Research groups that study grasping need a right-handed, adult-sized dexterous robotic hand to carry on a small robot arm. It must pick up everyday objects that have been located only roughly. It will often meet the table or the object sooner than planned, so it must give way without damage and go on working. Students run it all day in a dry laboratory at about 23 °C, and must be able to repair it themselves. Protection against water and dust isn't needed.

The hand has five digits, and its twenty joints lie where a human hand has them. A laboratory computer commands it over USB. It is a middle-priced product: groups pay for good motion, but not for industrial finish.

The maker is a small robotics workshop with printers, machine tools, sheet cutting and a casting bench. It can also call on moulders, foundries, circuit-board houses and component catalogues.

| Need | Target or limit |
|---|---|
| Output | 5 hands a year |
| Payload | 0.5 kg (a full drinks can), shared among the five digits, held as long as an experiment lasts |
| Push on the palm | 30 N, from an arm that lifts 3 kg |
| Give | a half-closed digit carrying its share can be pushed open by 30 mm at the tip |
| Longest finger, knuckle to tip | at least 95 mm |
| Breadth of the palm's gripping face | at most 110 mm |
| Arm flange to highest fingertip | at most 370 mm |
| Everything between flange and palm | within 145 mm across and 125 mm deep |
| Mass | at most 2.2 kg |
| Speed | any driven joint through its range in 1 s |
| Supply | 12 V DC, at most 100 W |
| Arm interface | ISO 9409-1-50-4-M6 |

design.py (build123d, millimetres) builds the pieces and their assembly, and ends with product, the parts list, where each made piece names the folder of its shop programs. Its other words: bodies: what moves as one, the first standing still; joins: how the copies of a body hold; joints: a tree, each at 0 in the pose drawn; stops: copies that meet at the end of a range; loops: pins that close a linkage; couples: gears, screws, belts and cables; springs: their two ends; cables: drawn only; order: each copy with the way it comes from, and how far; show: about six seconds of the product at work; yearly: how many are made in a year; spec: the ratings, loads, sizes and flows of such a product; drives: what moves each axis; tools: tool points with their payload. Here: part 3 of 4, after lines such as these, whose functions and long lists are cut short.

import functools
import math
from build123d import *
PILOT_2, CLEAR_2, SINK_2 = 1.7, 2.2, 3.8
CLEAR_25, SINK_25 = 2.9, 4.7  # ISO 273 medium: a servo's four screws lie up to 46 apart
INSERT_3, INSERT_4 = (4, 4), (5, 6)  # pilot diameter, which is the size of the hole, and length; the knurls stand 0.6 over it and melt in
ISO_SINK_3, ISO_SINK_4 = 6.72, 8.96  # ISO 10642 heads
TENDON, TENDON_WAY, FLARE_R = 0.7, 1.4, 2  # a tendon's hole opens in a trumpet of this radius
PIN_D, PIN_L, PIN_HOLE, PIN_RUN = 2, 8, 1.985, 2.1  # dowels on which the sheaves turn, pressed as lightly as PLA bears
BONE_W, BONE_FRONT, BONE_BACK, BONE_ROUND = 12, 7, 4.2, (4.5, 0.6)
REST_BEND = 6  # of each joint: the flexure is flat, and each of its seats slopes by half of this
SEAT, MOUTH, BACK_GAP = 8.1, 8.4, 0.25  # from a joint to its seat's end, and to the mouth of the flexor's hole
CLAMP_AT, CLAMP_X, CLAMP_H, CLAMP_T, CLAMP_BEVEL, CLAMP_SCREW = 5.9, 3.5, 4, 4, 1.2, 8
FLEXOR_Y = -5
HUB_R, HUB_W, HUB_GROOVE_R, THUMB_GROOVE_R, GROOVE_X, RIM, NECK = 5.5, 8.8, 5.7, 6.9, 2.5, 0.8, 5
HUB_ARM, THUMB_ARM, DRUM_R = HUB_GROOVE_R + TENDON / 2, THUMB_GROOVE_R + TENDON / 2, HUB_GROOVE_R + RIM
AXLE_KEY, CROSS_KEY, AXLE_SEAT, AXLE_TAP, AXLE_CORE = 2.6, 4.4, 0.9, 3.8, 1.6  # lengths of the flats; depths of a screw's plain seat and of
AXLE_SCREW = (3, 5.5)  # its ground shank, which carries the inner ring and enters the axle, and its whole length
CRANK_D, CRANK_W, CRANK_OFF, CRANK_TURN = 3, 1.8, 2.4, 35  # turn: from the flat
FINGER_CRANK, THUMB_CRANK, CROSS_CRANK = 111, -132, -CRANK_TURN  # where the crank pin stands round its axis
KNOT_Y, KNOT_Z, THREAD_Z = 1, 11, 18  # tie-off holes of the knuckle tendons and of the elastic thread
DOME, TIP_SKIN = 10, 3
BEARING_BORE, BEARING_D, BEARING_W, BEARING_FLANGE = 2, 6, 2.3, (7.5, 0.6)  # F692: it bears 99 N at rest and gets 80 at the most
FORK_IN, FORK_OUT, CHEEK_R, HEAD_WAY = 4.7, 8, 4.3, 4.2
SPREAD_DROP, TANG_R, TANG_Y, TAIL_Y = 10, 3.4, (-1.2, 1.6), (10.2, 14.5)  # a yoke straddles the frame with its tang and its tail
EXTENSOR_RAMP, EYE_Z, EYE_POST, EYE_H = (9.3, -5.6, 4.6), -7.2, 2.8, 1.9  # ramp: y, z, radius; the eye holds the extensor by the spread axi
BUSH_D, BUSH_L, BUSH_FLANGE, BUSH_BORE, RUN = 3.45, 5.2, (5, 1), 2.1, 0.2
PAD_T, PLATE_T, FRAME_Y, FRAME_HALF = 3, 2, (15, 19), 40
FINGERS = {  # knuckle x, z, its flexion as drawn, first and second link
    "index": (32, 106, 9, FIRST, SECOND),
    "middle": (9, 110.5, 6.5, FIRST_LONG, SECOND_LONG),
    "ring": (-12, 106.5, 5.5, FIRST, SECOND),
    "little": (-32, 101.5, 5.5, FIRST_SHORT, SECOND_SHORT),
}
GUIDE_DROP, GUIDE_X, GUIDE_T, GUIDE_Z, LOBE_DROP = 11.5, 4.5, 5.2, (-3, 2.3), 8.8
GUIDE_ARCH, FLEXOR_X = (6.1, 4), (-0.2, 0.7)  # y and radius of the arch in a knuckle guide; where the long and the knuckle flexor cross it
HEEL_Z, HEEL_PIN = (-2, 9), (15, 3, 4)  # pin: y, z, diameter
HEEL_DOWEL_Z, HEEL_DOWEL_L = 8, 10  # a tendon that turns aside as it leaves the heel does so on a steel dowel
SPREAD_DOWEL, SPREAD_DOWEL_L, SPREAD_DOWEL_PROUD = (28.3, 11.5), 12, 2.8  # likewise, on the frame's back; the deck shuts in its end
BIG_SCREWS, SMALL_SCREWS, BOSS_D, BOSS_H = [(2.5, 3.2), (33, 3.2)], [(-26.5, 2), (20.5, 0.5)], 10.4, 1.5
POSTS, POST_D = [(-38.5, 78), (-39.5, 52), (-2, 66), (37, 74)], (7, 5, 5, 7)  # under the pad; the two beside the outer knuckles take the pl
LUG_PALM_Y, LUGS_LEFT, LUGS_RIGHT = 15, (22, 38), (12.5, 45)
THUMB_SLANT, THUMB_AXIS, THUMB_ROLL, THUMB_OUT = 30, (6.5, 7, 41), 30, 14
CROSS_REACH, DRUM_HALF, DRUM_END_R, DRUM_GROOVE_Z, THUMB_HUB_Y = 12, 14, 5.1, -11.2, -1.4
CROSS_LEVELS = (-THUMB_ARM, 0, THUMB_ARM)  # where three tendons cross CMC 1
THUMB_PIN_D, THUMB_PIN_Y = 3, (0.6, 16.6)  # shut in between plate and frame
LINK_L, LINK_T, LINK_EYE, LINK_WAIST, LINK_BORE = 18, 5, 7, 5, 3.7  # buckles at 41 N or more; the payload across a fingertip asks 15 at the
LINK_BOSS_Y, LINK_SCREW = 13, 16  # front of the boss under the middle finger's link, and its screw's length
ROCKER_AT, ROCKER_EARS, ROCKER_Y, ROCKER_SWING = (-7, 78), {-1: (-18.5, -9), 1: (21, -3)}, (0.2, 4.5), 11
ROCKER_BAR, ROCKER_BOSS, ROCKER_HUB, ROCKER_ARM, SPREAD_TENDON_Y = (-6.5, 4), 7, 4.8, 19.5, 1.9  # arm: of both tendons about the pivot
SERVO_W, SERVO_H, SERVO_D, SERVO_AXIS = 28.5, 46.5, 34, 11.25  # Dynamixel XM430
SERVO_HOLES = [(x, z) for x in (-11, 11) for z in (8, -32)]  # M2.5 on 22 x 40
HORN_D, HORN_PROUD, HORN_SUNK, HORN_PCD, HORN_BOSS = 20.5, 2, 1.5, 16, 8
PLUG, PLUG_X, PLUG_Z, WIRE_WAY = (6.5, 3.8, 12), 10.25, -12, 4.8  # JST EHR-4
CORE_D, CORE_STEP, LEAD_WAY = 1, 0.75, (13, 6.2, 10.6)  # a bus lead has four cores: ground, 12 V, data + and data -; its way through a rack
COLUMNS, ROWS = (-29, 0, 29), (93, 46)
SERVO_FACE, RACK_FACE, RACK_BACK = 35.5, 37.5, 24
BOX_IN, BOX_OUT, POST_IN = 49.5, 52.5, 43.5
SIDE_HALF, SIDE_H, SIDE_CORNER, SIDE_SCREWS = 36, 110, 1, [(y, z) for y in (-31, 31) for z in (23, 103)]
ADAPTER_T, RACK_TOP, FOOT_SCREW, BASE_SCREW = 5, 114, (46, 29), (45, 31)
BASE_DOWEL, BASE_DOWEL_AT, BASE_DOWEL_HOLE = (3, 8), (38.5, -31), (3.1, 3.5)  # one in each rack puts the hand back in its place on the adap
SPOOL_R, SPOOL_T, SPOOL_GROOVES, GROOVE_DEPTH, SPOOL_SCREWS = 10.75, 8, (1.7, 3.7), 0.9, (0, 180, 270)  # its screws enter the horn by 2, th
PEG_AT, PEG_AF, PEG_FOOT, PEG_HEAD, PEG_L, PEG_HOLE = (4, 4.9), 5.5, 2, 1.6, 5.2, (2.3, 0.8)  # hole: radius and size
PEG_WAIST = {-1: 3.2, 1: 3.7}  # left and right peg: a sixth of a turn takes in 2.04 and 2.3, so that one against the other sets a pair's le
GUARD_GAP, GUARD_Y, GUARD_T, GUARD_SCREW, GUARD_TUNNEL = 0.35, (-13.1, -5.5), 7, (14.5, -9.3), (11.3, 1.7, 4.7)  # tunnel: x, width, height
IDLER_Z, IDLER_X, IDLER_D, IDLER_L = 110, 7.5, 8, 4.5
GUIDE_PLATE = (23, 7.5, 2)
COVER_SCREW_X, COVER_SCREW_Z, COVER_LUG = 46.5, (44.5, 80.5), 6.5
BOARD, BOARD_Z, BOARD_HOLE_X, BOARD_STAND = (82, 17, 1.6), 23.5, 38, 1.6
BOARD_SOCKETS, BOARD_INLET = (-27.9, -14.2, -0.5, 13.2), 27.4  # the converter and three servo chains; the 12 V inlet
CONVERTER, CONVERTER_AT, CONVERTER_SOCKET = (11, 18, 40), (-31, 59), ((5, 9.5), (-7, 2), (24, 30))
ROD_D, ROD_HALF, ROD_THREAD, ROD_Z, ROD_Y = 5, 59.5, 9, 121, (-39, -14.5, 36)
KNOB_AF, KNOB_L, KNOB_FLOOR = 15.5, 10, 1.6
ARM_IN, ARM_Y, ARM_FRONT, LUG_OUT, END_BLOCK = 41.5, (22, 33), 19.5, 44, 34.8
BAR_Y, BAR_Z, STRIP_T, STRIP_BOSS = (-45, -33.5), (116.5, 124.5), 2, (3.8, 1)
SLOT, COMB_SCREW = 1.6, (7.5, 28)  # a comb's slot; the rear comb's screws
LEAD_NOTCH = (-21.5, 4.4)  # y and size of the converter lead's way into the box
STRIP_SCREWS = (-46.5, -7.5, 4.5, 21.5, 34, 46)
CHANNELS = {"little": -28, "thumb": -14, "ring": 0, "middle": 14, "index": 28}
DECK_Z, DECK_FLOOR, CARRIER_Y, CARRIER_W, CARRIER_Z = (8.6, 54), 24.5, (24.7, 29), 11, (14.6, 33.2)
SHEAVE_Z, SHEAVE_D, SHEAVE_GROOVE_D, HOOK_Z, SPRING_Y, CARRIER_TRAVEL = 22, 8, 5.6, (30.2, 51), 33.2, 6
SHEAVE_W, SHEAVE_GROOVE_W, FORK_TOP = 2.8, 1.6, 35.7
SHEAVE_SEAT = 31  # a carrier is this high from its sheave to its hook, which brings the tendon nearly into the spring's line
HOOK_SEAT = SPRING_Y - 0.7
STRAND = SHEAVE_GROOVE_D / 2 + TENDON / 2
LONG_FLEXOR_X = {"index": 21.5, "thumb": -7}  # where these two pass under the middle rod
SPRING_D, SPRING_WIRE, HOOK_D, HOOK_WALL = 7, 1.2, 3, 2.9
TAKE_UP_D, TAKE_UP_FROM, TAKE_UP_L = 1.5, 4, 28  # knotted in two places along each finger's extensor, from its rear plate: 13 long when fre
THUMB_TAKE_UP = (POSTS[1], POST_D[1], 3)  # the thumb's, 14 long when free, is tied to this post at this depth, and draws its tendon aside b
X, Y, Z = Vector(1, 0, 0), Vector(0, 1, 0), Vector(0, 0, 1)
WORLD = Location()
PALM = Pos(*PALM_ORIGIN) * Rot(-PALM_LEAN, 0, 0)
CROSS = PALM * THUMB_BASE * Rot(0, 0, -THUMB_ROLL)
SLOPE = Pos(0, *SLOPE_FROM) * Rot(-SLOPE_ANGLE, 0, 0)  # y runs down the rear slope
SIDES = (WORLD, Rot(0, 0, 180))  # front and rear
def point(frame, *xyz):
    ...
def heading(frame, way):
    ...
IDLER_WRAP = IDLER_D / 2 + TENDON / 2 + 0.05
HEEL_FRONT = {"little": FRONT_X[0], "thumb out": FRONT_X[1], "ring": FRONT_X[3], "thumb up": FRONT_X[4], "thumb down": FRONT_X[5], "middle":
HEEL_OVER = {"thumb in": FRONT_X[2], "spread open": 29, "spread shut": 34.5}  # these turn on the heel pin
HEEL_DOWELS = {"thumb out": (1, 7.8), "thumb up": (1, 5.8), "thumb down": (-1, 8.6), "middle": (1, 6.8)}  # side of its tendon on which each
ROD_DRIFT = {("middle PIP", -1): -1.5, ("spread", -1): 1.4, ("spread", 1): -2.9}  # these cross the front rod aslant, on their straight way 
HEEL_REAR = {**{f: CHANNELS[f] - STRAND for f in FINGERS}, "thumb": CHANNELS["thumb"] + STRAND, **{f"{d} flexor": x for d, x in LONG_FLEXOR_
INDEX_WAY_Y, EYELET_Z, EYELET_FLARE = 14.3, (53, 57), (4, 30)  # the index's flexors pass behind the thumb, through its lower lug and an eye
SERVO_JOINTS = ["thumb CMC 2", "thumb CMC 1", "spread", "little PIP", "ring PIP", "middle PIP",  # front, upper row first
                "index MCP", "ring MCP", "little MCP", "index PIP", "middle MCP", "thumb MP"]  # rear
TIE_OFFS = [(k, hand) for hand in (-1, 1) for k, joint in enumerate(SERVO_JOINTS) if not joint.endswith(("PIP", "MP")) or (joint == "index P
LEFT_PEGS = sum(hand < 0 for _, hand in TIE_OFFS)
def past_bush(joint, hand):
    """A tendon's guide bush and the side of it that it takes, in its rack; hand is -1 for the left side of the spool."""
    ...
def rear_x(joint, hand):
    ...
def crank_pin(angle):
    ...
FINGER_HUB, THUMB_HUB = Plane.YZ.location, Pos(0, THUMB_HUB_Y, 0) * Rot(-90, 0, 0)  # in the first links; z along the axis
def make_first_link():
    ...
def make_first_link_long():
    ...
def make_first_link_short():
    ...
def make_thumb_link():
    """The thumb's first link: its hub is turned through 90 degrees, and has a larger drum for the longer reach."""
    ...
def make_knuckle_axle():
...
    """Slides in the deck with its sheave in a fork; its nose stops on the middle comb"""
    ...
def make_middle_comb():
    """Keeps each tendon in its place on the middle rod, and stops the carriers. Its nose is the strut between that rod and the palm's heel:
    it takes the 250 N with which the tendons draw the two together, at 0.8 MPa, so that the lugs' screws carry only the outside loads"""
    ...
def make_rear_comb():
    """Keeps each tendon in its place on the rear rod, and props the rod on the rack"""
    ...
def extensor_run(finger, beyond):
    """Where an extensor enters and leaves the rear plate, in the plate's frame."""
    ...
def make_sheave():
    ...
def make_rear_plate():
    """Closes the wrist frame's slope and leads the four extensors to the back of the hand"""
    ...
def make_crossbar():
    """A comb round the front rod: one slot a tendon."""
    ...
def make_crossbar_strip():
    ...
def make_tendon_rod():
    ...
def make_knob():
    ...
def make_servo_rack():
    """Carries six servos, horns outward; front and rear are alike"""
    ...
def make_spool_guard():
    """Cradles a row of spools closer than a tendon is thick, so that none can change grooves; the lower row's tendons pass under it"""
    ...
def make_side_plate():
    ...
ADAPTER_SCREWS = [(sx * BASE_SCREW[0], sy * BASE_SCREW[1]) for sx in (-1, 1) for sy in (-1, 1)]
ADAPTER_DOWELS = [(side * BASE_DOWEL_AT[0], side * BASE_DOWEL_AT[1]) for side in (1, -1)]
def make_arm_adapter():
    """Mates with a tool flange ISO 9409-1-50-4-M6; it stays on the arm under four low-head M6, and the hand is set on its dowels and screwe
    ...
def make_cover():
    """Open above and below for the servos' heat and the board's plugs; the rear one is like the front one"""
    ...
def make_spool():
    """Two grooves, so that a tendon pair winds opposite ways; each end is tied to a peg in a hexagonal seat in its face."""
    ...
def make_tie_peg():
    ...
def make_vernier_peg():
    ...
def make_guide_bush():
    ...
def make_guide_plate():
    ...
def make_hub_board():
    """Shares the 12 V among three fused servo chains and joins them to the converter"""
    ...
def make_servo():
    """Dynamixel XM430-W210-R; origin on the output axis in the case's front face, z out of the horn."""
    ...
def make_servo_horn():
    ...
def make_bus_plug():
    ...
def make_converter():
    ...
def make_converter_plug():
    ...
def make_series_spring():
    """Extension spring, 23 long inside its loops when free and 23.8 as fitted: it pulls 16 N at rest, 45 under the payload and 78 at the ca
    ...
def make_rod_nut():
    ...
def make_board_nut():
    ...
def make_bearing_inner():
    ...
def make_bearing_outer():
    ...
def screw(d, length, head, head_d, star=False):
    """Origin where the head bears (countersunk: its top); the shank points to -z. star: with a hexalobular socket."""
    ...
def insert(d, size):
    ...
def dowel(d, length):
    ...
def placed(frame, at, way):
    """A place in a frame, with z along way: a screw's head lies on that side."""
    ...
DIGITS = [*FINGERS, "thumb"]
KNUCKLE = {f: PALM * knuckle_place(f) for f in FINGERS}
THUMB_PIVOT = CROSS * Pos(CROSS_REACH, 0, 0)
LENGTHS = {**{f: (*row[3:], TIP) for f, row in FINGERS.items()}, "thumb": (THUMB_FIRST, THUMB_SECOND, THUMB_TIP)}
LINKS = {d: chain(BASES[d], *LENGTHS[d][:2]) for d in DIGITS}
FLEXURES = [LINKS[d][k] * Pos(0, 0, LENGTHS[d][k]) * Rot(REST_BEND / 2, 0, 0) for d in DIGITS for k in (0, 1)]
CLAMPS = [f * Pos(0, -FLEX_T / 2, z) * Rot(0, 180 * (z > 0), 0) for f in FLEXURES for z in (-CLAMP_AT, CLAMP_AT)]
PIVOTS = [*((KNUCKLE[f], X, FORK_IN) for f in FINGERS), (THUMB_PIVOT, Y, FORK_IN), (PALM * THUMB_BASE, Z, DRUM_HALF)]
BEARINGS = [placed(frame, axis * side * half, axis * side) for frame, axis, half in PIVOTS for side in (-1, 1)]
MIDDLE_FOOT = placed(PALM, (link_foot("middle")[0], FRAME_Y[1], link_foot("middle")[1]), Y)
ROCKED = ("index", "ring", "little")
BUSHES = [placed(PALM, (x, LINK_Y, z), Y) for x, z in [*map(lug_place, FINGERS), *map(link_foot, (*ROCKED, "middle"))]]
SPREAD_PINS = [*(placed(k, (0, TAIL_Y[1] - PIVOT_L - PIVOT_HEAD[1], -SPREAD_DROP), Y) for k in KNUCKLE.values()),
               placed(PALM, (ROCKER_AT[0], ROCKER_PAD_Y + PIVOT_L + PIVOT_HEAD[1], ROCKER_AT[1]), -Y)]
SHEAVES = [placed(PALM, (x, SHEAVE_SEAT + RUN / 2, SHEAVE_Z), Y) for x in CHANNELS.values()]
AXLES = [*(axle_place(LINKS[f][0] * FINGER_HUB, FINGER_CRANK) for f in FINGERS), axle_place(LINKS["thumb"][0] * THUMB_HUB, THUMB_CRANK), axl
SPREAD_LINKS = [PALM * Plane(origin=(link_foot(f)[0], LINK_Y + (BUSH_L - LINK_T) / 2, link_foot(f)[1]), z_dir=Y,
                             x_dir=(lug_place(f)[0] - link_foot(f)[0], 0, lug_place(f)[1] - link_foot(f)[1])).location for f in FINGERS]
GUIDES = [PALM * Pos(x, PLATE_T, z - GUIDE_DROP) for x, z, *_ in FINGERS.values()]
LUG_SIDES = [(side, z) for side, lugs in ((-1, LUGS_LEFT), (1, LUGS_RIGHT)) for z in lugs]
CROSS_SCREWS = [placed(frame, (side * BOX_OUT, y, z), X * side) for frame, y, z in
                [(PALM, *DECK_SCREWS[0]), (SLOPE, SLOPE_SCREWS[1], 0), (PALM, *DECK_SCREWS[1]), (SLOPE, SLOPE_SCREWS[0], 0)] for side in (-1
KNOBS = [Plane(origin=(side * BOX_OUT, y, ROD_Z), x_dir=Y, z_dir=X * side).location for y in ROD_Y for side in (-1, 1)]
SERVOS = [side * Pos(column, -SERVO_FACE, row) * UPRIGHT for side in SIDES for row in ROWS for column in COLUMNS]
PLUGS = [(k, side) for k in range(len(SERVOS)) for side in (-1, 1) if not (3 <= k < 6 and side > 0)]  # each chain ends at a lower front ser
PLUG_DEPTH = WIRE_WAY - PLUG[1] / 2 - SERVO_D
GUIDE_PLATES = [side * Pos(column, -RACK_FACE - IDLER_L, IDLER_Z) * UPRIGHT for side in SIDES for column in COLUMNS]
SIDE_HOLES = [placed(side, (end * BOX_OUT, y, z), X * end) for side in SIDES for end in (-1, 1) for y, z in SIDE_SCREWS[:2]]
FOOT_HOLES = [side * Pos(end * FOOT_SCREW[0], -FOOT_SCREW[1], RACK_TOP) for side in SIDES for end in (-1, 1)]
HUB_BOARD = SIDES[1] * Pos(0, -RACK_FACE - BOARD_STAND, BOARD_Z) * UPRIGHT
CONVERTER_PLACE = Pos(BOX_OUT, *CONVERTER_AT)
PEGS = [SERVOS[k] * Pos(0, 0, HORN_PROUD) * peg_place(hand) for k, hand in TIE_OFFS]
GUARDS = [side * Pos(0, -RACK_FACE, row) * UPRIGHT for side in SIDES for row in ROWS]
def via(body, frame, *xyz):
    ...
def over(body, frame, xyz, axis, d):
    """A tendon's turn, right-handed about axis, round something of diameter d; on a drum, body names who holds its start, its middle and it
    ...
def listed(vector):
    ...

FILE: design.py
def off_spool(joint, hand):
    """From a spool's peg, round its groove and past a guide bush to the rod above."""
    k = SERVO_JOINTS.index(joint)
    servo, side, spool = SERVOS[k], SIDES[k // 6], f"{joint} spool"
    groove, face = HORN_PROUD + SPOOL_GROOVES[hand > 0], HORN_PROUD + SPOOL_T + TENDON / 2
    bush_x, bush_side = past_bush(joint, hand)
    return [via(spool, servo, hand * (PEG_AT[0] + 0.8), PEG_AT[1] + PEG_WAIST[hand] / 2 + 0.2, face), via(spool, servo, 0, SPOOL_R - 1.6, face), via(spool, servo, 0, SPOOL_R - 0.3, groove),
            over((spool, spool, "frame"), servo, (0, 0, groove), Z * hand, 2 * (SPOOL_R - GROOVE_DEPTH) + 0.6),
            over("frame", side, (bush_x, -SERVO_FACE - groove, IDLER_Z), Y * -bush_side, IDLER_D),
            over("frame", side, (bush_x + bush_side * IDLER_WRAP + ROD_DRIFT.get((joint, hand), 0), ROD_Y[0] if k < 6 else -ROD_Y[2], ROD_Z), -X, ROD_D)]


def middle_rod(x, sense=-1):
    return over("frame", WORLD, (x, ROD_Y[1], ROD_Z), X * sense, ROD_D)


def heel_pin(x, sense=-1):
    return over("frame", PALM, (x, *HEEL_PIN[:2]), X * sense, HEEL_PIN[2])


def front_heel(name):
    if name in HEEL_DOWELS:
        (side, y), p = HEEL_DOWELS[name], heel_dowel_place(name)
        return [over("frame", PALM, (p.X, y, p.Z), Y * side, THUMB_PIN_D)]
    return [via("frame", PALM, HEEL_FRONT[name], 7, z) for z in (HEEL_Z[0] - 0.5, HEEL_Z[1] - 1)]


def rear_heel(name):
    x = HEEL_REAR[name]
    onward = [(INDEX_WAY_Y, z) for z in (index_mouth(x) + 1, EYELET_Z[1] - 1)] if name.startswith("index") else [(12.6, HEEL_Z[1] - 1)]
    return [via("frame", PALM, x, FRAME_Y[1] + 1, 0.9), heel_pin(x), *(via("frame", PALM, x, y, z) for y, z in onward)]


def spring_loop(digit, hand, sense=-1):
    """Up from the middle rod, round the floating sheave and back."""
    x, y = CHANNELS[digit], SHEAVE_SEAT + (SHEAVE_W + RUN) / 2
    return [middle_rod(x + hand * STRAND, sense), over(f"{digit} carrier", PALM, (x, y, SHEAVE_Z), Y * -hand, SHEAVE_GROOVE_D), middle_rod(x - hand * STRAND)]


def knuckle_guide(finger, x):
    return over("frame", GUIDES[DIGITS.index(finger)], (x, GUIDE_ARCH[0], 0), -X, 2 * GUIDE_ARCH[1])


def past_axis(body, hub_place, crank):
    """Across a joint's axis, and round the crank pin beside it."""
    x, y = crank_pin(crank)
    return [via(body, hub_place, 0, 0, 0), over(body, hub_place, (x, y, 0), Z * math.copysign(1, y), CRANK_D)]


def up_digit(digit):
    """The long flexor from the knuckle's axis to the knot in the tip."""
    (first, second, tip), (a, b, c) = LINKS[digit], LENGTHS[digit]
    hub_place, crank = (THUMB_HUB, THUMB_CRANK) if digit == "thumb" else (FINGER_HUB, FINGER_CRANK)
    return [*past_axis(f"{digit} first", first * hub_place, crank), via(f"{digit} first", first, 0, FLEXOR_Y, a - MOUTH),
            via(f"{digit} second", second, 0, FLEXOR_Y, MOUTH), via(f"{digit} second", second, 0, FLEXOR_Y, b - MOUTH),
            via(f"{digit} tip", tip, 0, FLEXOR_Y, MOUTH), via(f"{digit} tip", tip, 0, FLEXOR_Y, c - DOME - 2)]


def thumb_pin(k, y):
    p = thumb_pin_places()[k]
    return over("frame", PALM, (p.X, y, p.Z), Y, THUMB_PIN_D)


def tendon_ways():
    ways = []
    for f in FINGERS:
        first, link, knuckle = LINKS[f][0], f"{f} first", KNUCKLE[f]
        yoke, knot = f"{f} yoke", [via(link, first, GROOVE_X, KNOT_Y, z) for z in (HUB_ARM + 0.1, KNOT_Z)]
        ways.append([*off_spool(f"{f} MCP", -1), *spring_loop(f, 1), *rear_heel(f), knuckle_guide(f, FLEXOR_X[1]),
                     over((yoke, link, link), knuckle, (GROOVE_X, 0, 0), -X, 2 * HUB_GROOVE_R), *knot])
        ways.append([*off_spool(f"{f} MCP", 1), *(via("frame", SLOPE, *p) for p in extensor_run(f, -0.3)), via(yoke, knuckle, 0, TAIL_Y[1] + 0.7, EYE_Z),
                     over(yoke, knuckle, (0.7, *EXTENSOR_RAMP[:2]), X, 2 * EXTENSOR_RAMP[2]), over((yoke, link, link), knuckle, (GROOVE_X, 0, 0), X, 2 * HUB_GROOVE_R), *knot])
        start = [*off_spool("index PIP", 1), middle_rod(LONG_FLEXOR_X[f]), *rear_heel("index flexor")] if f == "index" else [*off_spool(f"{f} PIP", -1), *front_heel(f)]
        ways.append([*start, knuckle_guide(f, FLEXOR_X[0]), *up_digit(f)])
    cross, link, first, depth = "thumb cross", "thumb first", LINKS["thumb"][0], THUMB_AXIS[1]
    for hand, name, y in ((-1, "thumb up", 3.5), (1, "thumb down", 11.5)):
        ways.append([*off_spool("thumb CMC 1", hand), *front_heel(name), thumb_pin(0, y),
                     over(("frame", cross, cross), CROSS, (0, 0, DRUM_GROOVE_Z), Z * -hand, 2 * HUB_GROOVE_R), via(cross, CROSS, HUB_ARM + 0.1, hand * 0.3, DRUM_GROOVE_Z)])
    lower, middle, upper = (past_axis(cross, CROSS * Pos(0, 0, z), CROSS_CRANK) for z in CROSS_LEVELS)
    knots = [[via(link, first, x, y, THUMB_ARM + 0.1) for y in (THUMB_HUB_Y + GROOVE_X, BONE_BACK)] for x in (0.4, -0.4)]
    ways.append([*off_spool("thumb CMC 2", -1), *front_heel("thumb out"), thumb_pin(1, depth), *lower,
                 over((cross, link, link), THUMB_PIVOT, (0, GROOVE_X, 0), -Y, 2 * THUMB_GROOVE_R), *knots[0]])
    ways.append([*off_spool("thumb CMC 2", 1), heel_pin(HEEL_OVER["thumb in"]), via("frame", PALM, HEEL_OVER["thumb in"], FRAME_Y[1] + 1, 4.3), *spring_loop("thumb", -1, 1),
                 *rear_heel("thumb"), thumb_pin(3, depth - 1), *upper, via(cross, THUMB_PIVOT, -1, GROOVE_X, THUMB_ARM), *knots[1]])
    ways.append([*off_spool("thumb MP", -1), via("frame", WORLD, rear_x("thumb MP", -1), ROD_Y[2] - 5, ROD_Z + 2.3),
                 middle_rod(LONG_FLEXOR_X["thumb"]), *rear_heel("thumb flexor"), thumb_pin(2, depth), *middle, *up_digit("thumb")])
    for hand, name in ((-1, "spread open"), (1, "spread shut")):
        back = FRAME_Y[1] + SPREAD_TENDON_Y
        ear = Vector(ROCKER_AT[0] + ROCKER_EARS[hand][0], back, ROCKER_AT[1] + ROCKER_EARS[hand][1])
        aside = [over("frame", PALM, (SPREAD_DOWEL[0], back, SPREAD_DOWEL[1]), -Y, THUMB_PIN_D)] if hand < 0 else []
        ways.append([*off_spool("spread", hand), heel_pin(HEEL_OVER[name], 1), *aside, via("rocker", PALM, *(ear + ear_way(hand) * 6)), via("rocker", PALM, *ear)])
    return ways


def take_up_ways():
    """The latex cords of the four extensors, and of the tendon that opposes the thumb's sprung one."""
    ways = []
    for f in FINGERS:
        start = point(SLOPE, *extensor_run(f, -0.3)[1])
        along = (point(KNUCKLE[f], 0, TAIL_Y[1] + 0.7, EYE_Z) - start).normalized()
        beside = along.cross(X).normalized() * (TAKE_UP_D + TENDON) / 2
        ways.append([("frame", start + beside + along * s) for s in (TAKE_UP_FROM, TAKE_UP_FROM + TAKE_UP_L)])
    (x, z), size, depth = THUMB_TAKE_UP
    post, loop = Vector(x, depth, z), (heel_dowel_place("thumb out") + thumb_pin_places()[1]) / 2 + Y * HEEL_DOWELS["thumb out"][1] / 2
    toward = (post - loop).normalized()
    ways.append([via("frame", PALM, *(loop + toward * (PIN_WRAP + (TAKE_UP_D + TENDON) / 2))), via("frame", PALM, *(post - toward * size / 2))])
    return ways


def elastic_way(digit):
    (first, second, tip), (a, b, c), y = LINKS[digit], LENGTHS[digit], BONE_BACK - 0.5
    return [via(f"{digit} first", first, 0, y, THREAD_Z), via(f"{digit} first", first, 0, y, a - 1), via(f"{digit} second", second, 0, y, 1),
            via(f"{digit} second", second, 0, y, b - 1), via(f"{digit} tip", tip, 0, y, 1), via(f"{digit} tip", tip, 0, y, c - DOME - 2)]


def lead_ways():
    """Each chain: board, lower rear, upper rear, upper front, lower front servo; and the converter's lead."""
    def plug(k, side, x=PLUG_X - PLUG[0] / 2):
        return via("frame", SERVOS[k], side * x, PLUG_Z, PLUG_DEPTH)

    def socket(x):
        return via("frame", HUB_BOARD, x, -BOARD[1] / 2, BOARD[2] + 2)

    ways, floor, turn = [], sum(LEAD_WAY[1:]) / 2, 2.5
    across = -2 * SERVO_FACE - PLUG_DEPTH
    loop = [(-turn, PLUG_DEPTH), (-turn, -17), (10, -17), (10, across), (turn, across)]  # slack on top of the servos, to plug the racks together while they are apart
    for k, x in enumerate(BOARD_SOCKETS[1:]):
        low, high, front_high, front_low = 9 + k, 6 + k, 2 - k, 5 - k
        lane = COLUMNS[k] - turn
        ways += [[socket(x), via("frame", HUB_BOARD, x, floor + 3 - BOARD_Z, BOARD[2] + 2), via("frame", HUB_BOARD, lane, floor - BOARD_Z, BOARD[2] + 2),
                  via("frame", SERVOS[low], -turn, floor - ROWS[1], PLUG_DEPTH), plug(low, -1, turn), plug(low, -1)],
                 [plug(low, 1), plug(low, 1, turn), plug(high, 1, turn), plug(high, 1)],
                 [plug(high, -1), plug(high, -1, turn), *(via("frame", SERVOS[high], x, SERVO_AXIS + 5, z) for x, z in loop), plug(front_high, -1, turn), plug(front_high, -1)],
                 [plug(front_high, 1), plug(front_high, 1, turn), plug(front_low, -1, turn), plug(front_low, -1)]]
    top, (notch_y, size), inside, lane = CONVERTER[2] + 8, LEAD_NOTCH, (POST_IN + BOX_IN) / 2, COLUMNS[2] - turn
    level, outlet = SIDE_H + size / 2, socket(BOARD_SOCKETS[0])
    ways.append([*(via("frame", CONVERTER_PLACE, 8, -3, z) for z in (top, top + 4)),
                 *(via("frame", WORLD, *p) for p in ((BOX_OUT + 8, notch_y, level), (inside, notch_y, level), (inside, notch_y, 60), (inside, 14, floor + 1),
                                                     (lane, 14, floor), (outlet[1].X, outlet[1].Y, floor))), outlet])
    return ways


def cores(way):
    """The four cores of a lead, side by side, each ending flush with its plugs."""
    for k in (-1.5, -0.5, 0.5, 1.5):
        shift = (X + Y + Z) * k * CORE_STEP
        core = [(body, p + shift) for body, p in way]
        for end, inner in ((0, 1), (-1, -2)):
            along = (way[inner][1] - way[end][1]).normalized()
            core[end] = (way[end][0], core[end][1] - along * shift.dot(along))
        yield core


if __name__ == "__main__":
    first_link_, second_link_, first_sleeve, second_sleeve = make_first_link(), make_second_link(), make_first_sleeve(), make_second_sleeve()
    tip, tip_cap, flexure, clamp, yoke = make_tip_link(), make_tip_cap(), make_flexure(), make_clamp(), make_yoke()
    inner_ring, outer_ring, bush, guide, spread_link = make_bearing_inner(), make_bearing_outer(), make_pivot_bush(), make_knuckle_guide(), make_spread_link()
    carrier, sheave, spring, rod, knob = make_spring_carrier(), make_sheave(), make_series_spring(), make_tendon_rod(), make_knob()
    rack, side_plate, cover, servo, horn, spool = make_servo_rack(), make_side_plate(), make_cover(), make_servo(), make_servo_horn(), make_spool()
    nut, board_nut, plug, guide_bush, guide_plate = make_rod_nut(), make_board_nut(), make_bus_plug(), make_guide_bush(), make_guide_plate()
    peg, vernier_peg, guard, axle, spread_pin = make_tie_peg(), make_vernier_peg(), make_spool_guard(), make_knuckle_axle(), make_spread_pin()
    assembly = Compound(children=[
        make_arm_adapter(),  # Arm adapter-1
        *[Pos(x, y, 0) * dowel(*BASE_DOWEL) for x, y in ADAPTER_DOWELS],  # Base dowel
        *[side * rack for side in SIDES],  # Servo rack
        *[side * Plane.YZ.offset(BOX_IN).location * side_plate for side in SIDES],  # Side plate
        *[side * cover for side in SIDES],  # Cover
        *[p * servo for p in SERVOS],  # Servo
        *[p * horn for p in SERVOS],  # Servo horn
        *[p * Pos(0, 0, HORN_PROUD) * spool for p in SERVOS],  # Spool
        *[p * Rot(0, 0, angle) * Pos(HORN_PCD / 2, 0, HORN_PROUD + SPOOL_T) * screw(2, 10, "socket", 3.8) for p in SERVOS for angle in SPOOL_SCREWS],  # Spool screw
        *[p * peg for p in PEGS[:LEFT_PEGS]],  # Tie peg
        *[p * vernier_peg for p in PEGS[LEFT_PEGS:]],  # Vernier peg
        *[p * Pos(0, 0, PEG_L) * screw(2, 10, "socket", 3.8) for p in PEGS],  # Peg screw
        *[p * guard for p in GUARDS],  # Spool guard
        *[placed(p, (side * GUARD_SCREW[0], GUARD_SCREW[1], SERVO_FACE - RACK_FACE), -Z) * screw(2, 6, "sunk", SINK_2) for p in GUARDS for side in (-1, 1)],  # Guard screw
        *[p * Pos(x, y, RACK_FACE - SERVO_FACE) * screw(2.5, 5, "sunk", SINK_25) for p in SERVOS for x, y in SERVO_HOLES],  # Servo screw
        *[SERVOS[k] * Pos(side * PLUG_X, PLUG_Z, PLUG_DEPTH) * plug for k, side in PLUGS],  # Bus plug
        *[p * guide_plate for p in GUIDE_PLATES],  # Guide plate
        *[p * Pos(x, 0, -IDLER_L) * guide_bush for p in GUIDE_PLATES for x in (-IDLER_X, IDLER_X)],  # Guide bush
        MIDDLE_FOOT * guide_bush,  # Guide bush-13
        *[p * Pos(x, 0, GUIDE_PLATE[2]) * screw(2, 12, "socket", 3.8) for p in GUIDE_PLATES for x in (-IDLER_X, IDLER_X)],  # Guide screw
        HUB_BOARD * make_hub_board(),  # Hub board-1
        *[placed(HUB_BOARD, (x, 0, SERVO_FACE - RACK_FACE - BOARD_STAND), -Z) * screw(2, 8, "sunk", SINK_2) for x in (-BOARD_HOLE_X, BOARD_HOLE_X)],  # Board screw
        *[HUB_BOARD * Pos(x, 0, z) * board_nut for z in (-BOARD_STAND, BOARD[2]) for x in (-BOARD_HOLE_X, BOARD_HOLE_X)],  # Board nut
        CONVERTER_PLACE * make_converter(),  # Bus converter-1
        CONVERTER_PLACE * make_converter_plug(),  # Converter plug-1
        *[p * screw(3, 6, "socket", 5.5) for p in SIDE_HOLES],  # Side screw
        *[p * Pos(0, 0, BOX_IN - BOX_OUT) * insert(3, INSERT_3) for p in SIDE_HOLES],  # Insert M3
        *[p * insert(3, INSERT_3) for p in FOOT_HOLES],  # Insert M3
        *[p * Pos(0, 0, ARM_IN - BOX_OUT) * insert(3, INSERT_3) for p in CROSS_SCREWS],  # Insert M3
        *[placed(PALM, (side * FRAME_HALF, LUG_PALM_Y, z), X * side) * insert(3, INSERT_3) for side, z in LUG_SIDES],  # Insert M3
        *[placed(side, (end * BASE_SCREW[0], -BASE_SCREW[1], ADAPTER_T), -Z) * insert(3, INSERT_3) for side in SIDES for end in (-1, 1)],  # Insert M3
        *[placed(side, (end * COVER_SCREW_X, -RACK_FACE - COVER_LUG, z), -Y) * screw(3, 14, "socket", 5.5) for side in SIDES for end in (-1, 1) for z in COVER_SCREW_Z],  # Cover screw
        make_rear_comb(),  # Rear comb-1
        *[Pos(end * COMB_SCREW[0], COMB_SCREW[1], ROD_Z) * screw(3, 14, "socket", 5.5) for end in (-1, 1)],  # Comb screw
        PALM * make_middle_comb(),  # Middle comb-1
        *[placed(WORLD, (x, y, 0), -Z) * screw(3, 10, "sunk", ISO_SINK_3) for x, y in ADAPTER_SCREWS],  # Adapter screw
        make_wrist_bracket_left(),  # Wrist bracket left-1
        make_wrist_bracket_right(),  # Wrist bracket right-1
        *[p * Pos(0, 0, ROD_Z - RACK_TOP) * screw(3, 12, "socket", 5.5) for p in FOOT_HOLES],  # Foot screw
        make_crossbar(),  # Crossbar-1
        make_crossbar_strip(),  # Crossbar strip-1
        *[placed(WORLD, (x, BAR_Y[0] - STRIP_T, ROD_Z), -Y) * screw(2, 5, "socket", 3.8) for x in STRIP_SCREWS],  # Strip screw
        *[Pos(0, y, ROD_Z) * rod for y in ROD_Y],  # Tendon rod
        *[p * knob for p in KNOBS],  # Knob
        *[p * Pos(0, 0, KNOB_FLOOR) * nut for p in KNOBS],  # Rod nut
        PALM * make_spring_deck(),  # Spring deck-1
        SLOPE * make_rear_plate(),  # Rear plate-1
        *[p * screw(3, 16, "sunk", ISO_SINK_3, True) for p in CROSS_SCREWS[:4]],  # Bracket screw
        *[p * screw(3, 16, "socket", 5.5) for p in CROSS_SCREWS[4:]],  # Apex screw
        *[PALM * Pos(x, 0, 0) * carrier for x in CHANNELS.values()],  # Spring carrier
        *[p * sheave for p in SHEAVES],  # Sheave
        *[placed(PALM, (x, FORK_TOP, SHEAVE_Z), -Y) * dowel(PIN_D, PIN_L) for x in CHANNELS.values()],  # Sheave pin
        *[placed(PALM, (x, HOOK_SEAT + SPRING_WIRE + RUN, z), Y) * screw(HOOK_D, 8, "socket", 5.5) for z in HOOK_Z for x in CHANNELS.values()],  # Hook screw
        *[PALM * Pos(x, SPRING_Y, HOOK_Z[0]) * spring for x in CHANNELS.values()],  # Series spring
        PALM * make_palm_frame(),  # Palm frame-1
        PALM * make_palm_plate(),  # Palm plate-1
        PALM * make_palm_pad(),  # Palm pad-1
        *[placed(PALM, (side * LUG_OUT, LUG_PALM_Y, z), X * side) * screw(3, 8, "sunk", ISO_SINK_3, True) for side, z in LUG_SIDES],  # Lug screw
        *[placed(PALM, (x, -BOSS_H, z), -Y) * screw(4, 10, "sunk", ISO_SINK_4, True) for x, z in BIG_SCREWS],  # Palm screw
        *[placed(PALM, (x, PLATE_T, z), -Y) * insert(4, INSERT_4) for x, z in BIG_SCREWS],  # Insert M4
        placed(PALM, (-FRAME_HALF, *HEEL_PIN[:2]), X) * dowel(HEEL_PIN[2], 2 * FRAME_HALF),  # Heel pin-1
        *[placed(PALM, (p.X, THUMB_PIN_Y[1], p.Z), -Y) * dowel(THUMB_PIN_D, THUMB_PIN_Y[1] - THUMB_PIN_Y[0]) for p in thumb_pin_places()],  # Thumb guide pin
        *[placed(PALM, (p.X, THUMB_PIN_Y[0], p.Z), Y) * dowel(THUMB_PIN_D, HEEL_DOWEL_L) for p in map(heel_dowel_place, HEEL_DOWELS)],  # Heel dowel
        placed(PALM, (SPREAD_DOWEL[0], SPREAD_DOWEL_Y, SPREAD_DOWEL[1]), Y) * dowel(THUMB_PIN_D, SPREAD_DOWEL_L),  # Spread dowel-1
        *[p * guide for p in GUIDES],  # Knuckle guide
        *[placed(p, (x, -PLATE_T, 0), -Y) * screw(2, 6, "sunk", SINK_2) for p in GUIDES for x in (-GUIDE_X, GUIDE_X)],  # Knuckle guide screw
        PALM * Pos(ROCKER_AT[0], FRAME_Y[1], ROCKER_AT[1]) * make_spread_rocker(),  # Spread rocker-1
        *[p * spread_link for p in SPREAD_LINKS],  # Spread link
        *[p * bush for p in BUSHES],  # Pivot bush
        *[p * Pos(0, 0, BUSH_L + BUSH_FLANGE[1]) * screw(2, 10, "button", 3.5) for p in BUSHES[:-1]],  # Pivot screw
        BUSHES[-1] * Pos(0, 0, BUSH_L + BUSH_FLANGE[1]) * screw(2, LINK_SCREW, "button", 3.5),  # Link screw-1
        *[p * spread_pin for p in SPREAD_PINS],  # Spread pin
        *[p * yoke for p in KNUCKLE.values()],  # Yoke
        CROSS * make_thumb_cross(),  # Thumb cross-1
        *[p * outer_ring for p in BEARINGS],  # Bearing outer ring
        *[p * inner_ring for p in BEARINGS],  # Bearing inner ring
        *[p * Pos(0, 0, BEARING_W) * screw(BEARING_BORE, AXLE_SCREW[1], "button", 3.5) for p in BEARINGS],  # Axle screw

        *[p * axle for p in AXLES[:-1]],  # Knuckle axle
        AXLES[-1] * make_cross_axle(),  # Cross axle-1
        *[placed(PALM, (x, 0, z), -Y) * screw(2, 6, "socket", 3.8) for x, z in SMALL_SCREWS],  # Small screw
        *[LINKS[f][0] * first_link_ for f in ("index", "ring")],  # First link
        LINKS["middle"][0] * make_first_link_long(),  # First link long-1
        LINKS["little"][0] * make_first_link_short(),  # First link short-1
        LINKS["thumb"][0] * make_thumb_link(),  # Thumb link-1
        *[LINKS[f][1] * second_link_ for f in ("index", "ring")],  # Second link
        LINKS["middle"][1] * make_second_link_long(),  # Second link long-1
        LINKS["little"][1] * make_second_link_short(),  # Second link short-1
        LINKS["thumb"][1] * make_thumb_second_link(),  # Thumb second link-1
        *[LINKS[f][2] * tip for f in FINGERS],  # Tip link
        LINKS["thumb"][2] * make_thumb_tip_link(),  # Thumb tip link-1
        *[p * flexure for p in FLEXURES],  # Flexure
        *[p * clamp for p in CLAMPS],  # Clamp
        *[placed(p, (x, CLAMP_SCREW - CLAMP_T, 0), Y) * screw(2, CLAMP_SCREW, "sunk", SINK_2) for p in CLAMPS for x in (-CLAMP_X, CLAMP_X)],  # Clamp screw
        *[placed(PALM, (x, 0, z), -Y) * screw(2, 8, "sunk", SINK_2) for x, z in POSTS],  # Clamp screw
        *[LINKS[f][0] * first_sleeve for f in ("index", "ring")],  # First sleeve
        LINKS["middle"][0] * make_first_sleeve_long(),  # First sleeve long-1
        LINKS["little"][0] * make_first_sleeve_short(),  # First sleeve short-1
        LINKS["thumb"][0] * make_thumb_pad(),  # Thumb pad-1
        *[LINKS[f][1] * second_sleeve for f in ("index", "ring")],  # Second sleeve
        LINKS["middle"][1] * make_second_sleeve_long(),  # Second sleeve long-1
        LINKS["little"][1] * make_second_sleeve_short(),  # Second sleeve short-1
        LINKS["thumb"][1] * make_thumb_sleeve(),  # Thumb sleeve-1
        *[LINKS[f][2] * tip_cap for f in FINGERS],  # Tip cap
        LINKS["thumb"][2] * make_thumb_cap(),  # Thumb cap-1
    ])


# ---------------------------------------------------------------- the product
def copies(name, first, count=1):
    return [f"{name}-{first + k}" for k in range(count)]


def made(names, material, finish, **more):
    return {n: {"folder": n.lower().replace(" ", "_"), "material": material, "finish": finish, **more} for n in names}


def bought(name, material, finish, grams, **more):
    return {"bought": name, "material": material, "finish": finish, "grams": grams, **more}


def forming(head, d, length, start=0):
    """A screw that forms its own thread in the printed plastic."""
    return bought(f"thread-forming {head} screw {d} x {length}", "stainless steel 304", "stainless steel", round(0.0062 * d * d * (length + {"socket": 3.2, "button": 1.4, "countersunk": 0.4}[head] * d), 2),
                  threads=[{"male": True, "d": d, "pitch": -{2: 0.4, 3: 0.5}[d], "from": [0, 0, -start], "to": [0, 0, -length]}])


def star_screw(d, length):
    """A countersunk machine screw with the head of ISO 10642 and a hexalobular socket."""
    return bought(f"countersunk hexalobular screw M{d} x {length}", "stainless steel 304", "stainless steel", round(0.0062 * d * d * (length + 0.6 * d), 2),
                  threads=[{"male": True, "d": d, "pitch": {3: 0.5, 4: 0.7}[d], "from": [0, 0, -0.62 * d], "to": [0, 0, -length]}])


def standard(name):
    return {"bought": name, "finish": "stainless steel"}


def hinge(name, on, moves, frame, axis, at=(0, 0, 0), **more):
    return {"name": name, "type": "hinge", "on": on, "moves": moves, "at": listed(point(frame, *at)), "axis": listed(heading(frame, axis)), **more}


def put(names, frame, way, travel):
    return {"put": names, "from": listed(heading(frame, way)), "travel": travel}


BONES = {"index": ("First link-1", "Second link-1", "Tip link-1"), "middle": ("First link long-1", "Second link long-1", "Tip link-2"),
         "ring": ("First link-2", "Second link-2", "Tip link-3"), "little": ("First link short-1", "Second link short-1", "Tip link-4"),
         "thumb": ("Thumb link-1", "Thumb second link-1", "Thumb tip link-1")}
SKINS = {"index": ("First sleeve-1", "Second sleeve-1", "Tip cap-1"), "middle": ("First sleeve long-1", "Second sleeve long-1", "Tip cap-2"),
         "ring": ("First sleeve-2", "Second sleeve-2", "Tip cap-3"), "little": ("First sleeve short-1", "Second sleeve short-1", "Tip cap-4"),
         "thumb": ("Thumb pad-1", "Thumb sleeve-1", "Thumb cap-1")}
PEG_COPIES = (copies("Tie peg", 1, LEFT_PEGS) + copies("Vernier peg", 1, len(TIE_OFFS) - LEFT_PEGS), copies("Peg screw", 1, len(TIE_OFFS)))
OUTER_JOINTS = {**{f: (f"{f} PIP", f"{f} DIP") for f in FINGERS}, "thumb": ("thumb MP", "thumb IP")}
MCP_RANGE, PIP_RANGE, DIP_RANGE, THUMB_RANGE = (-10, 90), 90, 80, 80  # from a straight digit
SPREAD_RANGE = {"index": [0, 30], "middle": [-5, 5], "ring": [0, 21], "little": [0, 38]}
# A servo's shaft is rated for 40 N of side load 10 from its horn. The grooves lie 1.7 and 3.7 from it, where about 50 N loads its bearing as much, so the current is held to that pull:
# 0.52 N m, 0.4 A. The payload takes 35 to 38 N on a finger and 43 on the thumb. Half as much again is allowed for a second, to speed up.
PULL_RATED, PULL_PEAK, SERVO_SPEED = 50, 75, 360  # N, N, degrees a second
SPOOL_ARM = SPOOL_R - GROOVE_DEPTH + 0.5
# what reaches a half-closed joint of its tendon's pull: the braid slides with a friction of 0.07 on steel and 0.15 on the prints, and a sheave or crank pin loses up to a tenth
EFFICIENCY = {"index MCP": 0.45, "middle MCP": 0.51, "ring MCP": 0.49, "little MCP": 0.49, "index PIP": 0.52, "middle PIP": 0.65, "ring PIP": 0.71, "little PIP": 0.69,
              "thumb CMC 1": 0.73, "thumb CMC 2": 0.41, "thumb MP": 0.47, "spread": 0.6}
bodies, joins, joints, couples, loops, drives, stops, springs, order = {"frame": []}, [], [], [], [], [], [], [], []


def bowstring(bend):
    """The free length of a long flexor across a flexure that is bent by so many degrees."""
    half = math.radians(bend / 2)
    return 2 * (MOUTH * math.cos(half) + FLEXOR_Y * math.sin(half))


def clamp_set(k):
    return [f"Clamp-{k}", *copies("Clamp screw", 2 * k - 1, 2)]


def bearing_steps(pivot):
    """Both bearings go in from inside the fork."""
    frame, axis, _ = PIVOTS[pivot]
    return [{"put": [f"Bearing outer ring-{2 * pivot + k}", f"Bearing inner ring-{2 * pivot + k}"],
             "path": [listed(heading(frame, axis * -side) * 3.5), listed(heading(frame, X if pivot == 4 else -Y) * 20)]} for k, side in ((1, -1), (2, 1))]


def axle_screws(pivot):
    return copies("Axle screw", 2 * pivot + 1, 2)


def axle_steps(pivot):
    frame, axis, _ = PIVOTS[pivot]
    return [put([name], frame, axis * side, 35 if pivot == 5 and side < 0 else 10) for name, side in zip(axle_screws(pivot), (-1, 1))]


def axle_set(pivot):
    return copies("Bearing inner ring", 2 * pivot + 1, 2) + axle_screws(pivot)


# digits
for n, d in enumerate(DIGITS):
    bones, skins, frames = BONES[d], SKINS[d], LINKS[d]
    bodies[f"{d} first"] = [bones[0], skins[0], f"Flexure-{2 * n + 1}", *clamp_set(4 * n + 1), *axle_set(n), f"Knuckle axle-{n + 1}"]
    bodies[f"{d} second"] = [bones[1], skins[1], f"Flexure-{2 * n + 2}", *clamp_set(4 * n + 2), *clamp_set(4 * n + 3)]
    bodies[f"{d} tip"] = [bones[2], skins[2], *clamp_set(4 * n + 4)]
    joins += [[skin, bone, "press"] for skin, bone in zip(skins, bones)]  # stretched on, and held by that and the bones' notches
    holder = "Thumb cross-1" if d == "thumb" else f"Yoke-{n + 1}"
    joins += [[ring, holder, "press"] for ring in copies("Bearing outer ring", 2 * n + 1, 2)] + [[f"Knuckle axle-{n + 1}", bones[0], "glue"]]
    if d == "thumb":
        bodies["thumb cross"] = [holder, *copies("Bearing outer ring", 2 * n + 1, 2), *axle_set(5), "Cross axle-1"]
        joins.append(["Cross axle-1", holder, "glue"])
        joints += [hinge("thumb CMC 1", "frame", "thumb cross", CROSS, -Z, range=[-20, 70]), hinge("thumb CMC 2", "thumb cross", "thumb first", THUMB_PIVOT, Y, range=[-12, 68])]
    else:
        bodies[f"{d} yoke"] = [holder, *copies("Bearing outer ring", 2 * n + 1, 2), f"Pivot bush-{n + 1}", f"Pivot screw-{n + 1}"]
        joints += [hinge(f"{d} spread", "frame", f"{d} yoke", KNUCKLE[d], Y if d == "index" else -Y, (0, 0, -SPREAD_DROP), range=SPREAD_RANGE[d]),
                   hinge(f"{d} MCP", f"{d} yoke", f"{d} first", KNUCKLE[d], X, range=[end - FINGERS[d][2] for end in MCP_RANGE])]
    spans = (THUMB_RANGE, THUMB_RANGE) if d == "thumb" else (PIP_RANGE, DIP_RANGE)
    # a flexure bends along its whole free length, and one tendon bends both: the end joint follows only until something touches
    for k, (name, on, moves) in enumerate(zip(OUTER_JOINTS[d], ("first", "second"), ("second", "tip"))):
        joints.append(hinge(name, f"{d} {on}", f"{d} {moves}", frames[k + 1], X, range=[-REST_BEND, spans[k] - REST_BEND], flexes=f"Flexure-{2 * n + k + 1}"))
    couples.append({"follows": OUTER_JOINTS[d][1], "drive": OUTER_JOINTS[d][0], "ratio": round((spans[1] - REST_BEND) / (spans[0] - REST_BEND), 3), "cable": True})
    steps = [{"put": [bones[0]]}, put([f"Knuckle axle-{n + 1}"], AXLES[n], -Z, 14)]
    for k in (0, 1):
        lower, upper = clamp_set(4 * n + 2 * k + 1), clamp_set(4 * n + 2 * k + 2)
        steps += [put([f"Flexure-{2 * n + k + 1}"], frames[k], -Y, 12), put(lower[:1], frames[k], -Y, 10), put(lower[1:], frames[k], Y, 10), put([skins[k]], frames[k], Z, 75),
                  put([bones[k + 1]], frames[k + 1], Z, 15), put(upper[:1], frames[k + 1], -Y, 10), put(upper[1:], frames[k + 1], Y, 10)]
    steps.append(put([skins[2]], frames[2], Z, 25))
    if d == "thumb":
        steps.remove(pad_step := put([skins[0]], frames[0], Z, 75))
        steps[2:2] = [put(["@thumb cross"], CROSS, -X, 25), *axle_steps(n)]
        steps.insert(8, pad_step)
        order += [{"group": "thumb cross", "steps": [{"put": [holder]}, put(["Cross axle-1"], CROSS, Z, 30), *bearing_steps(n)]},
                  {"group": d, "steps": steps}]
    else:
        order += [{"group": f"{d} links", "steps": steps},
                  {"group": d, "steps": [{"put": [holder]}, *bearing_steps(n), put([f"@{d} links"], frames[0], Z, 15), *axle_steps(n)]}]

# spread linkage: the links also stretch and bend when a finger is pushed aside
bodies["rocker"] = ["Spread rocker-1", *copies("Pivot bush", 5, 3), *copies("Pivot screw", 5, 3)]
joins += [[pin, "Palm frame-1", "press"] for pin in copies("Spread pin", 1, len(SPREAD_PINS))]
joints.append(hinge("spread", "frame", "rocker", PALM, -Y, (ROCKER_AT[0], FRAME_Y[1] + ROCKER_HUB / 2, ROCKER_AT[1]), range=[0, ROCKER_SWING]))
for f in ROCKED:
    n = DIGITS.index(f)
    bodies[f"{f} link"] = [f"Spread link-{n + 1}"]
    joints.append(hinge(f"{f} link", "rocker", f"{f} link", SPREAD_LINKS[n], Z, (0, 0, LINK_T / 2)))
    loops.append({"between": [f"{f} link", f"{f} yoke"], "at": listed(point(SPREAD_LINKS[n], LINK_L, 0, LINK_T / 2)), "axis": listed(heading(PALM, Y))})
# the middle finger's link is pinned to the frame, and is the spring that centres it
springs.append({"copy": "Spread link-2", **{end: [body, listed(point(SPREAD_LINKS[1], x, 0, LINK_T / 2))] for end, body, x in (("from", "frame", 0), ("to", "middle yoke", LINK_L))}})

# series springs
for n, (d, x) in enumerate(CHANNELS.items()):
    bodies[f"{d} carrier"] = [f"Spring carrier-{n + 1}", f"Sheave pin-{n + 1}", f"Hook screw-{n + 1}"]
    joins.append([f"Sheave pin-{n + 1}", f"Spring carrier-{n + 1}", "press"])
    bodies[f"{d} sheave"] = [f"Sheave-{n + 1}"]
    joints += [{**hinge(f"{d} spring", "frame", f"{d} carrier", PALM, -Z, (x, CARRIER_Y[0], SHEAVE_Z)), "type": "slide", "range": [0, CARRIER_TRAVEL]},
               hinge(f"{d} sheave", f"{d} carrier", f"{d} sheave", SHEAVES[n], Z, (0, 0, SHEAVE_W / 2))]
    stops += [{"joint": f"{d} spring", "at": at, "between": [f"Spring carrier-{n + 1}", other]} for at, other in ((0, "Spring deck-1"), (CARRIER_TRAVEL, "Middle comb-1"))]
    springs.append({"copy": f"Series spring-{n + 1}", "from": ["frame", listed(point(PALM, x, SPRING_Y, HOOK_Z[1]))], "to": [f"{d} carrier", listed(point(PALM, x, SPRING_Y, HOOK_Z[0]))]})

# servos: each spool follows its joint through the tendons, at a mean ratio and with the series springs at rest
for n, name in enumerate(SERVO_JOINTS):
    arm = stroke = {"spread": ROCKER_ARM, "thumb CMC 2": THUMB_ARM}.get(name, HUB_ARM)
    if name.endswith(("PIP", "MP")):  # one flexor closes two joints; as it bowstrings its arm grows from 5.4 to 9, and the mean counts
        spans = (THUMB_RANGE, THUMB_RANGE) if name == "thumb MP" else (PIP_RANGE, DIP_RANGE)
        drawn_in = [(bowstring(REST_BEND) - bowstring(span)) / math.radians(spans[0] - REST_BEND) for span in spans]
        arm, stroke = drawn_in[0], sum(drawn_in)
    travel, lever = stroke / SPOOL_ARM, arm / 1000 * EFFICIENCY[name]
    pegs = [names[k] for k, (servo, _) in enumerate(TIE_OFFS) if servo == n for names in PEG_COPIES]
    bodies[f"{name} spool"] = [f"Servo horn-{n + 1}", f"Spool-{n + 1}", *copies("Spool screw", 3 * n + 1, 3), *pegs]
    joints.append(hinge(f"{name} spool", "frame", f"{name} spool", SERVOS[n], Z))
    couples.append({"follows": f"{name} spool", "drive": name, "ratio": round(-travel if name == "index PIP" else travel, 3), "cable": True})
    drives.append({"joint": name, "by": [f"Servo-{n + 1}", f"Servo horn-{n + 1}"], "rated": round(PULL_RATED * lever, 3), "peak": round(PULL_PEAK * lever, 3),
                   "speed": 60 if name == "spread" else SERVO_SPEED / 2})

seats = ["Servo rack-1"] * 4 + ["Servo rack-2"] * 4 + ["Servo rack-1"] * 2 + ["Servo rack-2"] * 2 + (["Spring deck-1"] * 2 + ["Rear plate-1"] * 2) * 2 + ["Palm frame-1"] * 4
seats += ["Servo rack-1"] * 2 + ["Servo rack-2"] * 2
joins += [[f"Insert M3-{n + 1}", seat, "press"] for n, seat in enumerate(seats)]  # all inserts are knurled and set hot
joins += [[part, "Palm frame-1", "press"] for part in [*copies("Insert M4", 1, 2), *copies("Bearing outer ring", 11, 2), "Spread dowel-1"]]
joins += [[f"Bus plug-{n + 1}", f"Servo-{k + 1}", "press"] for n, (k, _) in enumerate(PLUGS)]  # held by their contacts and locking ramps
joins += [[pin, "Arm adapter-1", "press"] for pin in copies("Base dowel", 1, 2)]
joins.append(["Converter plug-1", "Bus converter-1", "press"])  # held by its latch
# the pad is bedded on one-part silicone adhesive all over the primed plate; a knife slit over each post screw, which closes by itself, lets its key through
joins.append(["Palm pad-1", "Palm plate-1", "glue"])
joins.append(["Bus converter-1", "Side plate-1", "glue"])  # double-sided foam tape

# order of assembly: tendons, threads and leads have no steps; they are laid in as the pieces round them close, and tied off before the covers go on
order.append({"group": "palm plate", "steps": [{"put": ["Palm plate-1"]}, put(copies("Knuckle guide", 1, 4), PALM, Y, 8), put(copies("Knuckle guide screw", 1, 8), PALM, -Y, 8)]})
order.append({"group": "hand", "steps": [
    {"put": ["Palm frame-1"]}, put(copies("Insert M3", 21, 2), PALM, -X, 8), put(copies("Insert M3", 23, 2), PALM, X, 8), put(["Heel pin-1"], PALM, -X, 85),
    put(copies("Insert M4", 1, 2) + copies("Thumb guide pin", 1, 4), PALM, -Y, 18), *bearing_steps(5), put(["@thumb"], PALM, -Y, 30), *axle_steps(5),
    put(copies("Heel dowel", 1, len(HEEL_DOWELS)), PALM, -Y, 12), put(["Spread dowel-1"], PALM, Y, 14),
    *(put([f"@{f}"], PALM, Z, 20) for f in FINGERS), put(copies("Spread pin", 1, 4), PALM, -Y, 22),
    put(["Spread rocker-1", "Guide bush-13"], PALM, Y, 8), put(["Spread pin-5"], PALM, Y, 20), put(copies("Spread link", 1, 4), PALM, Y, 8), put(copies("Pivot bush", 1, 8), PALM, Y, 8),
    put([*copies("Pivot screw", 1, 7), "Link screw-1"], PALM, Y, 18), put(["@palm plate"], PALM, -Y, 50),
    put([*copies("Palm screw", 1, 2), *copies("Small screw", 1, 2), *copies("Clamp screw", 41, 4)], PALM, -Y, 12), put(["Palm pad-1"], PALM, -Y, 45)]})
order += [{"group": f"{d} carrier", "steps": [{"put": [f"Spring carrier-{n}"]}, put([f"Sheave-{n}"], PALM, X, 10), put([f"Sheave pin-{n}"], PALM, Y, 12)]}
          for n, d in enumerate(CHANNELS, 1)]
order.append({"group": "spring deck", "steps": [
    {"put": ["Spring deck-1"]}, put(["Insert M3-13", "Insert M3-17"], PALM, -X, 8), put(["Insert M3-14", "Insert M3-18"], PALM, X, 8),
    *(put([f"@{d} carrier"], PALM, -Z, 28) for d in CHANNELS), put(copies("Series spring", 1, 5), PALM, Y, 8), put(copies("Hook screw", 1, 10), PALM, Y, 10)]})
order.append({"group": "rear plate", "steps": [{"put": ["Rear plate-1"]}, put(["Insert M3-15", "Insert M3-19"], WORLD, -X, 8), put(["Insert M3-16", "Insert M3-20"], WORLD, X, 8)]})
order += [{"group": f"knob {n + 1}", "steps": [{"put": [f"Knob-{n + 1}"]}, put([f"Rod nut-{n + 1}"], place, X, 15)]} for n, place in enumerate(KNOBS)]
for s, side in enumerate(SIDES):
    order.append({"group": f"rack {s + 1}", "steps": [
        {"put": [f"Servo rack-{s + 1}"]}, put(copies("Insert M3", 4 * s + 1, 2), side, -X, 8), put(copies("Insert M3", 4 * s + 3, 2), side, X, 8), put(copies("Insert M3", 2 * s + 9, 2), side, Z, 8),
        put(copies("Insert M3", 2 * s + 25, 2), side, -Z, 8), put(copies("Spool guard", 2 * s + 1, 2), side, -Y, 8), put(copies("Guard screw", 4 * s + 1, 4), side, Y, 20),
        *([put(copies("Board screw", 1, 2), side, Y, 12), put(copies("Board nut", 1, 2), side, -Y, 10)] if s else []),
        *(put([f"Servo-{6 * s + k}", f"Servo horn-{6 * s + k}"], side, Y, 25) for k in range(1, 7)), put(copies("Servo screw", 24 * s + 1, 24), side, -Y, 8),
        *([put(["Hub board-1"], side, -Y, 10), put(copies("Board nut", 3, 2), side, -Y, 8)] if s else []),
        *({"put": [f"Bus plug-{n + 1}" for n, (k, hand) in enumerate(PLUGS) if k // 6 == s and hand == end], "path": [listed(heading(side, X * -end) * 7), listed(heading(side, Y) * 8)]}
          for end in (-1, 1)),
        put(copies("Spool", 6 * s + 1, 6), side, -Y, 8), put(copies("Spool screw", 18 * s + 1, 18), side, -Y, 12),
        *(put([name for name, (k, _) in zip(names, TIE_OFFS) if k // 6 == s], side, -Y, 12) for names in PEG_COPIES),
        put(copies("Guide bush", 6 * s + 1, 6), side, -Y, 8), put(copies("Guide plate", 3 * s + 1, 3), side, -Y, 8), put(copies("Guide screw", 6 * s + 1, 6), side, -Y, 15)]})
order += [{"put": ["@rack 1"]}, put(["@rack 2"], WORLD, Y, 50),
          put(["Side plate-1"], WORLD, X, 10), put(["Side plate-2"], WORLD, -X, 10),
          put(copies("Side screw", 3, 4), WORLD, X, 8), put(copies("Side screw", 1, 2) + copies("Side screw", 7, 2), WORLD, -X, 8),
          put(["Wrist bracket left-1", "Wrist bracket right-1"], WORLD, Z, 20), put(copies("Foot screw", 1, 4), WORLD, Z, 13), put(["Crossbar-1"], WORLD, -Y, 20),
          put(["Rear comb-1"], WORLD, Y, 25), put(copies("Comb screw", 1, 2), WORLD, Z, 16), put(["Middle comb-1"], PALM, Z, 60),
          put(["@spring deck"], PALM, Z, 55), put(["@rear plate"], SLOPE, Z, 20),
          put(["Bracket screw-1", "Bracket screw-3", "Apex screw-1", "Apex screw-3"], WORLD, -X, 16), put(["Bracket screw-2", "Bracket screw-4", "Apex screw-2", "Apex screw-4"], WORLD, X, 16),
          put(copies("Tendon rod", 1, 3), WORLD, -X, 120), *(put([f"@knob {n + 1}"], place, Z, 10) for n, place in enumerate(KNOBS)),
          put(["@hand"], PALM, -Y, 40), put(copies("Lug screw", 1, 2), WORLD, -X, 16), put(copies("Lug screw", 3, 2), WORLD, X, 16),
          put(["Crossbar strip-1"], WORLD, -Y, 10), put(copies("Strip screw", 1, 6), WORLD, -Y, 8),
          *(step for s, side in enumerate(SIDES) for step in (put([f"Cover-{s + 1}"], side, -Y, 20), put(copies("Cover screw", 4 * s + 1, 4), side, -Y, 25))),
          {"group": "converter", "steps": [{"put": ["Bus converter-1"]}, put(["Converter plug-1"], WORLD, Z, 20)]}, put(["@converter"], WORLD, X, 15),
          {"group": "adapter", "steps": [{"put": ["Arm adapter-1"]}, put(copies("Base dowel", 1, 2), WORLD, Z, 10)]},
          put(["@adapter"], WORLD, -Z, 15), put(copies("Adapter screw", 1, 4), WORLD, -Z, 15)]


def pose(spread, mcp, pip, roll, out, bend, seconds, fingers=FINGERS):
    return {"move": {"spread": spread, **{f"{f} MCP": mcp for f in fingers}, **{f"{f} PIP": pip for f in fingers},
                     "thumb CMC 1": roll, "thumb CMC 2": out, "thumb MP": bend}, "seconds": seconds}


SERVO_NAME, BEARING_NAME = "Dynamixel XM430-W210-R servo, 12 V, 3.0 N m, 212.6:1, 12-bit encoder", "flanged ball bearing F692 2 x 6 x 2.3, flange 7.5 x 0.6, greased"
product = {
    "name": "Compliant tendon-driven robot hand",
    "yearly": 5,
    "pieces": {
        **made(["Servo rack", "Spool", "Spool guard", "Rear comb"], "ABS", "#1c1c1e plastic"),  # these take the servos' heat
        **made(["Cover", "Guide plate", "Wrist bracket left", "Wrist bracket right", "Crossbar", "Crossbar strip", "Knob", "Spring deck", "Rear plate",
                "Middle comb", "Spring carrier", "Palm frame", "Palm plate", "Knuckle guide", "Spread rocker", "Yoke", "Thumb cross", "First link", "First link long", "First link short",
                "Thumb link", "Second link", "Second link long", "Second link short", "Thumb second link", "Tip link", "Thumb tip link", "Clamp"], "PLA", "#1c1c1e plastic"),
        **made(["Palm pad", "Thumb pad", "First sleeve", "First sleeve long", "First sleeve short", "Second sleeve", "Second sleeve long", "Second sleeve short",
                "Thumb sleeve", "Tip cap", "Thumb cap"], "silicone", "#e8e8e6 plastic"),
        **made(["Flexure", "Spread link"], "TPU", "#178f78 plastic"),
        **made(["Side plate"], "acrylic", "#101012 plastic"),
        **made(["Arm adapter"], "aluminium 5052-H32", "aluminium"),
        **made(["Tendon rod"], "alloy steel 42CrMo4", "chrome",
               threads=[{"male": True, "d": ROD_D, "pitch": 0.8, "from": [side * ROD_HALF, 0, 0], "to": [side * (ROD_HALF - ROD_THREAD), 0, 0]} for side in (-1, 1)]),
        **{name: entry for half, names in ((FORK_IN, ["Knuckle axle"]), (DRUM_HALF, ["Cross axle"])) for name, entry in made(names, "alloy steel 42CrMo4", "chrome", threads=[
            {"male": False, "d": BEARING_BORE, "pitch": 0.4, "from": [0, 0, side * (half - AXLE_SEAT)], "to": [0, 0, side * (half - AXLE_TAP)]} for side in (-1, 1)]).items()},
        **made(["Pivot bush"], "brass C360", "brass"),
        **made(["Spread pin", "Tie peg", "Vernier peg"], "stainless steel 303", "stainless steel"),
        **made(["Sheave", "Guide bush"], "acetal (POM)", "black plastic"),
        **made(["Hub board"], "FR4", "green plastic"),
        "Servo": bought(SERVO_NAME, "aluminium", "black plastic", 78,
                        threads=[{"male": False, "d": 2.5, "pitch": 0.45, "from": [x, y, 0], "to": [x, y, -4]} for x, y in SERVO_HOLES]),
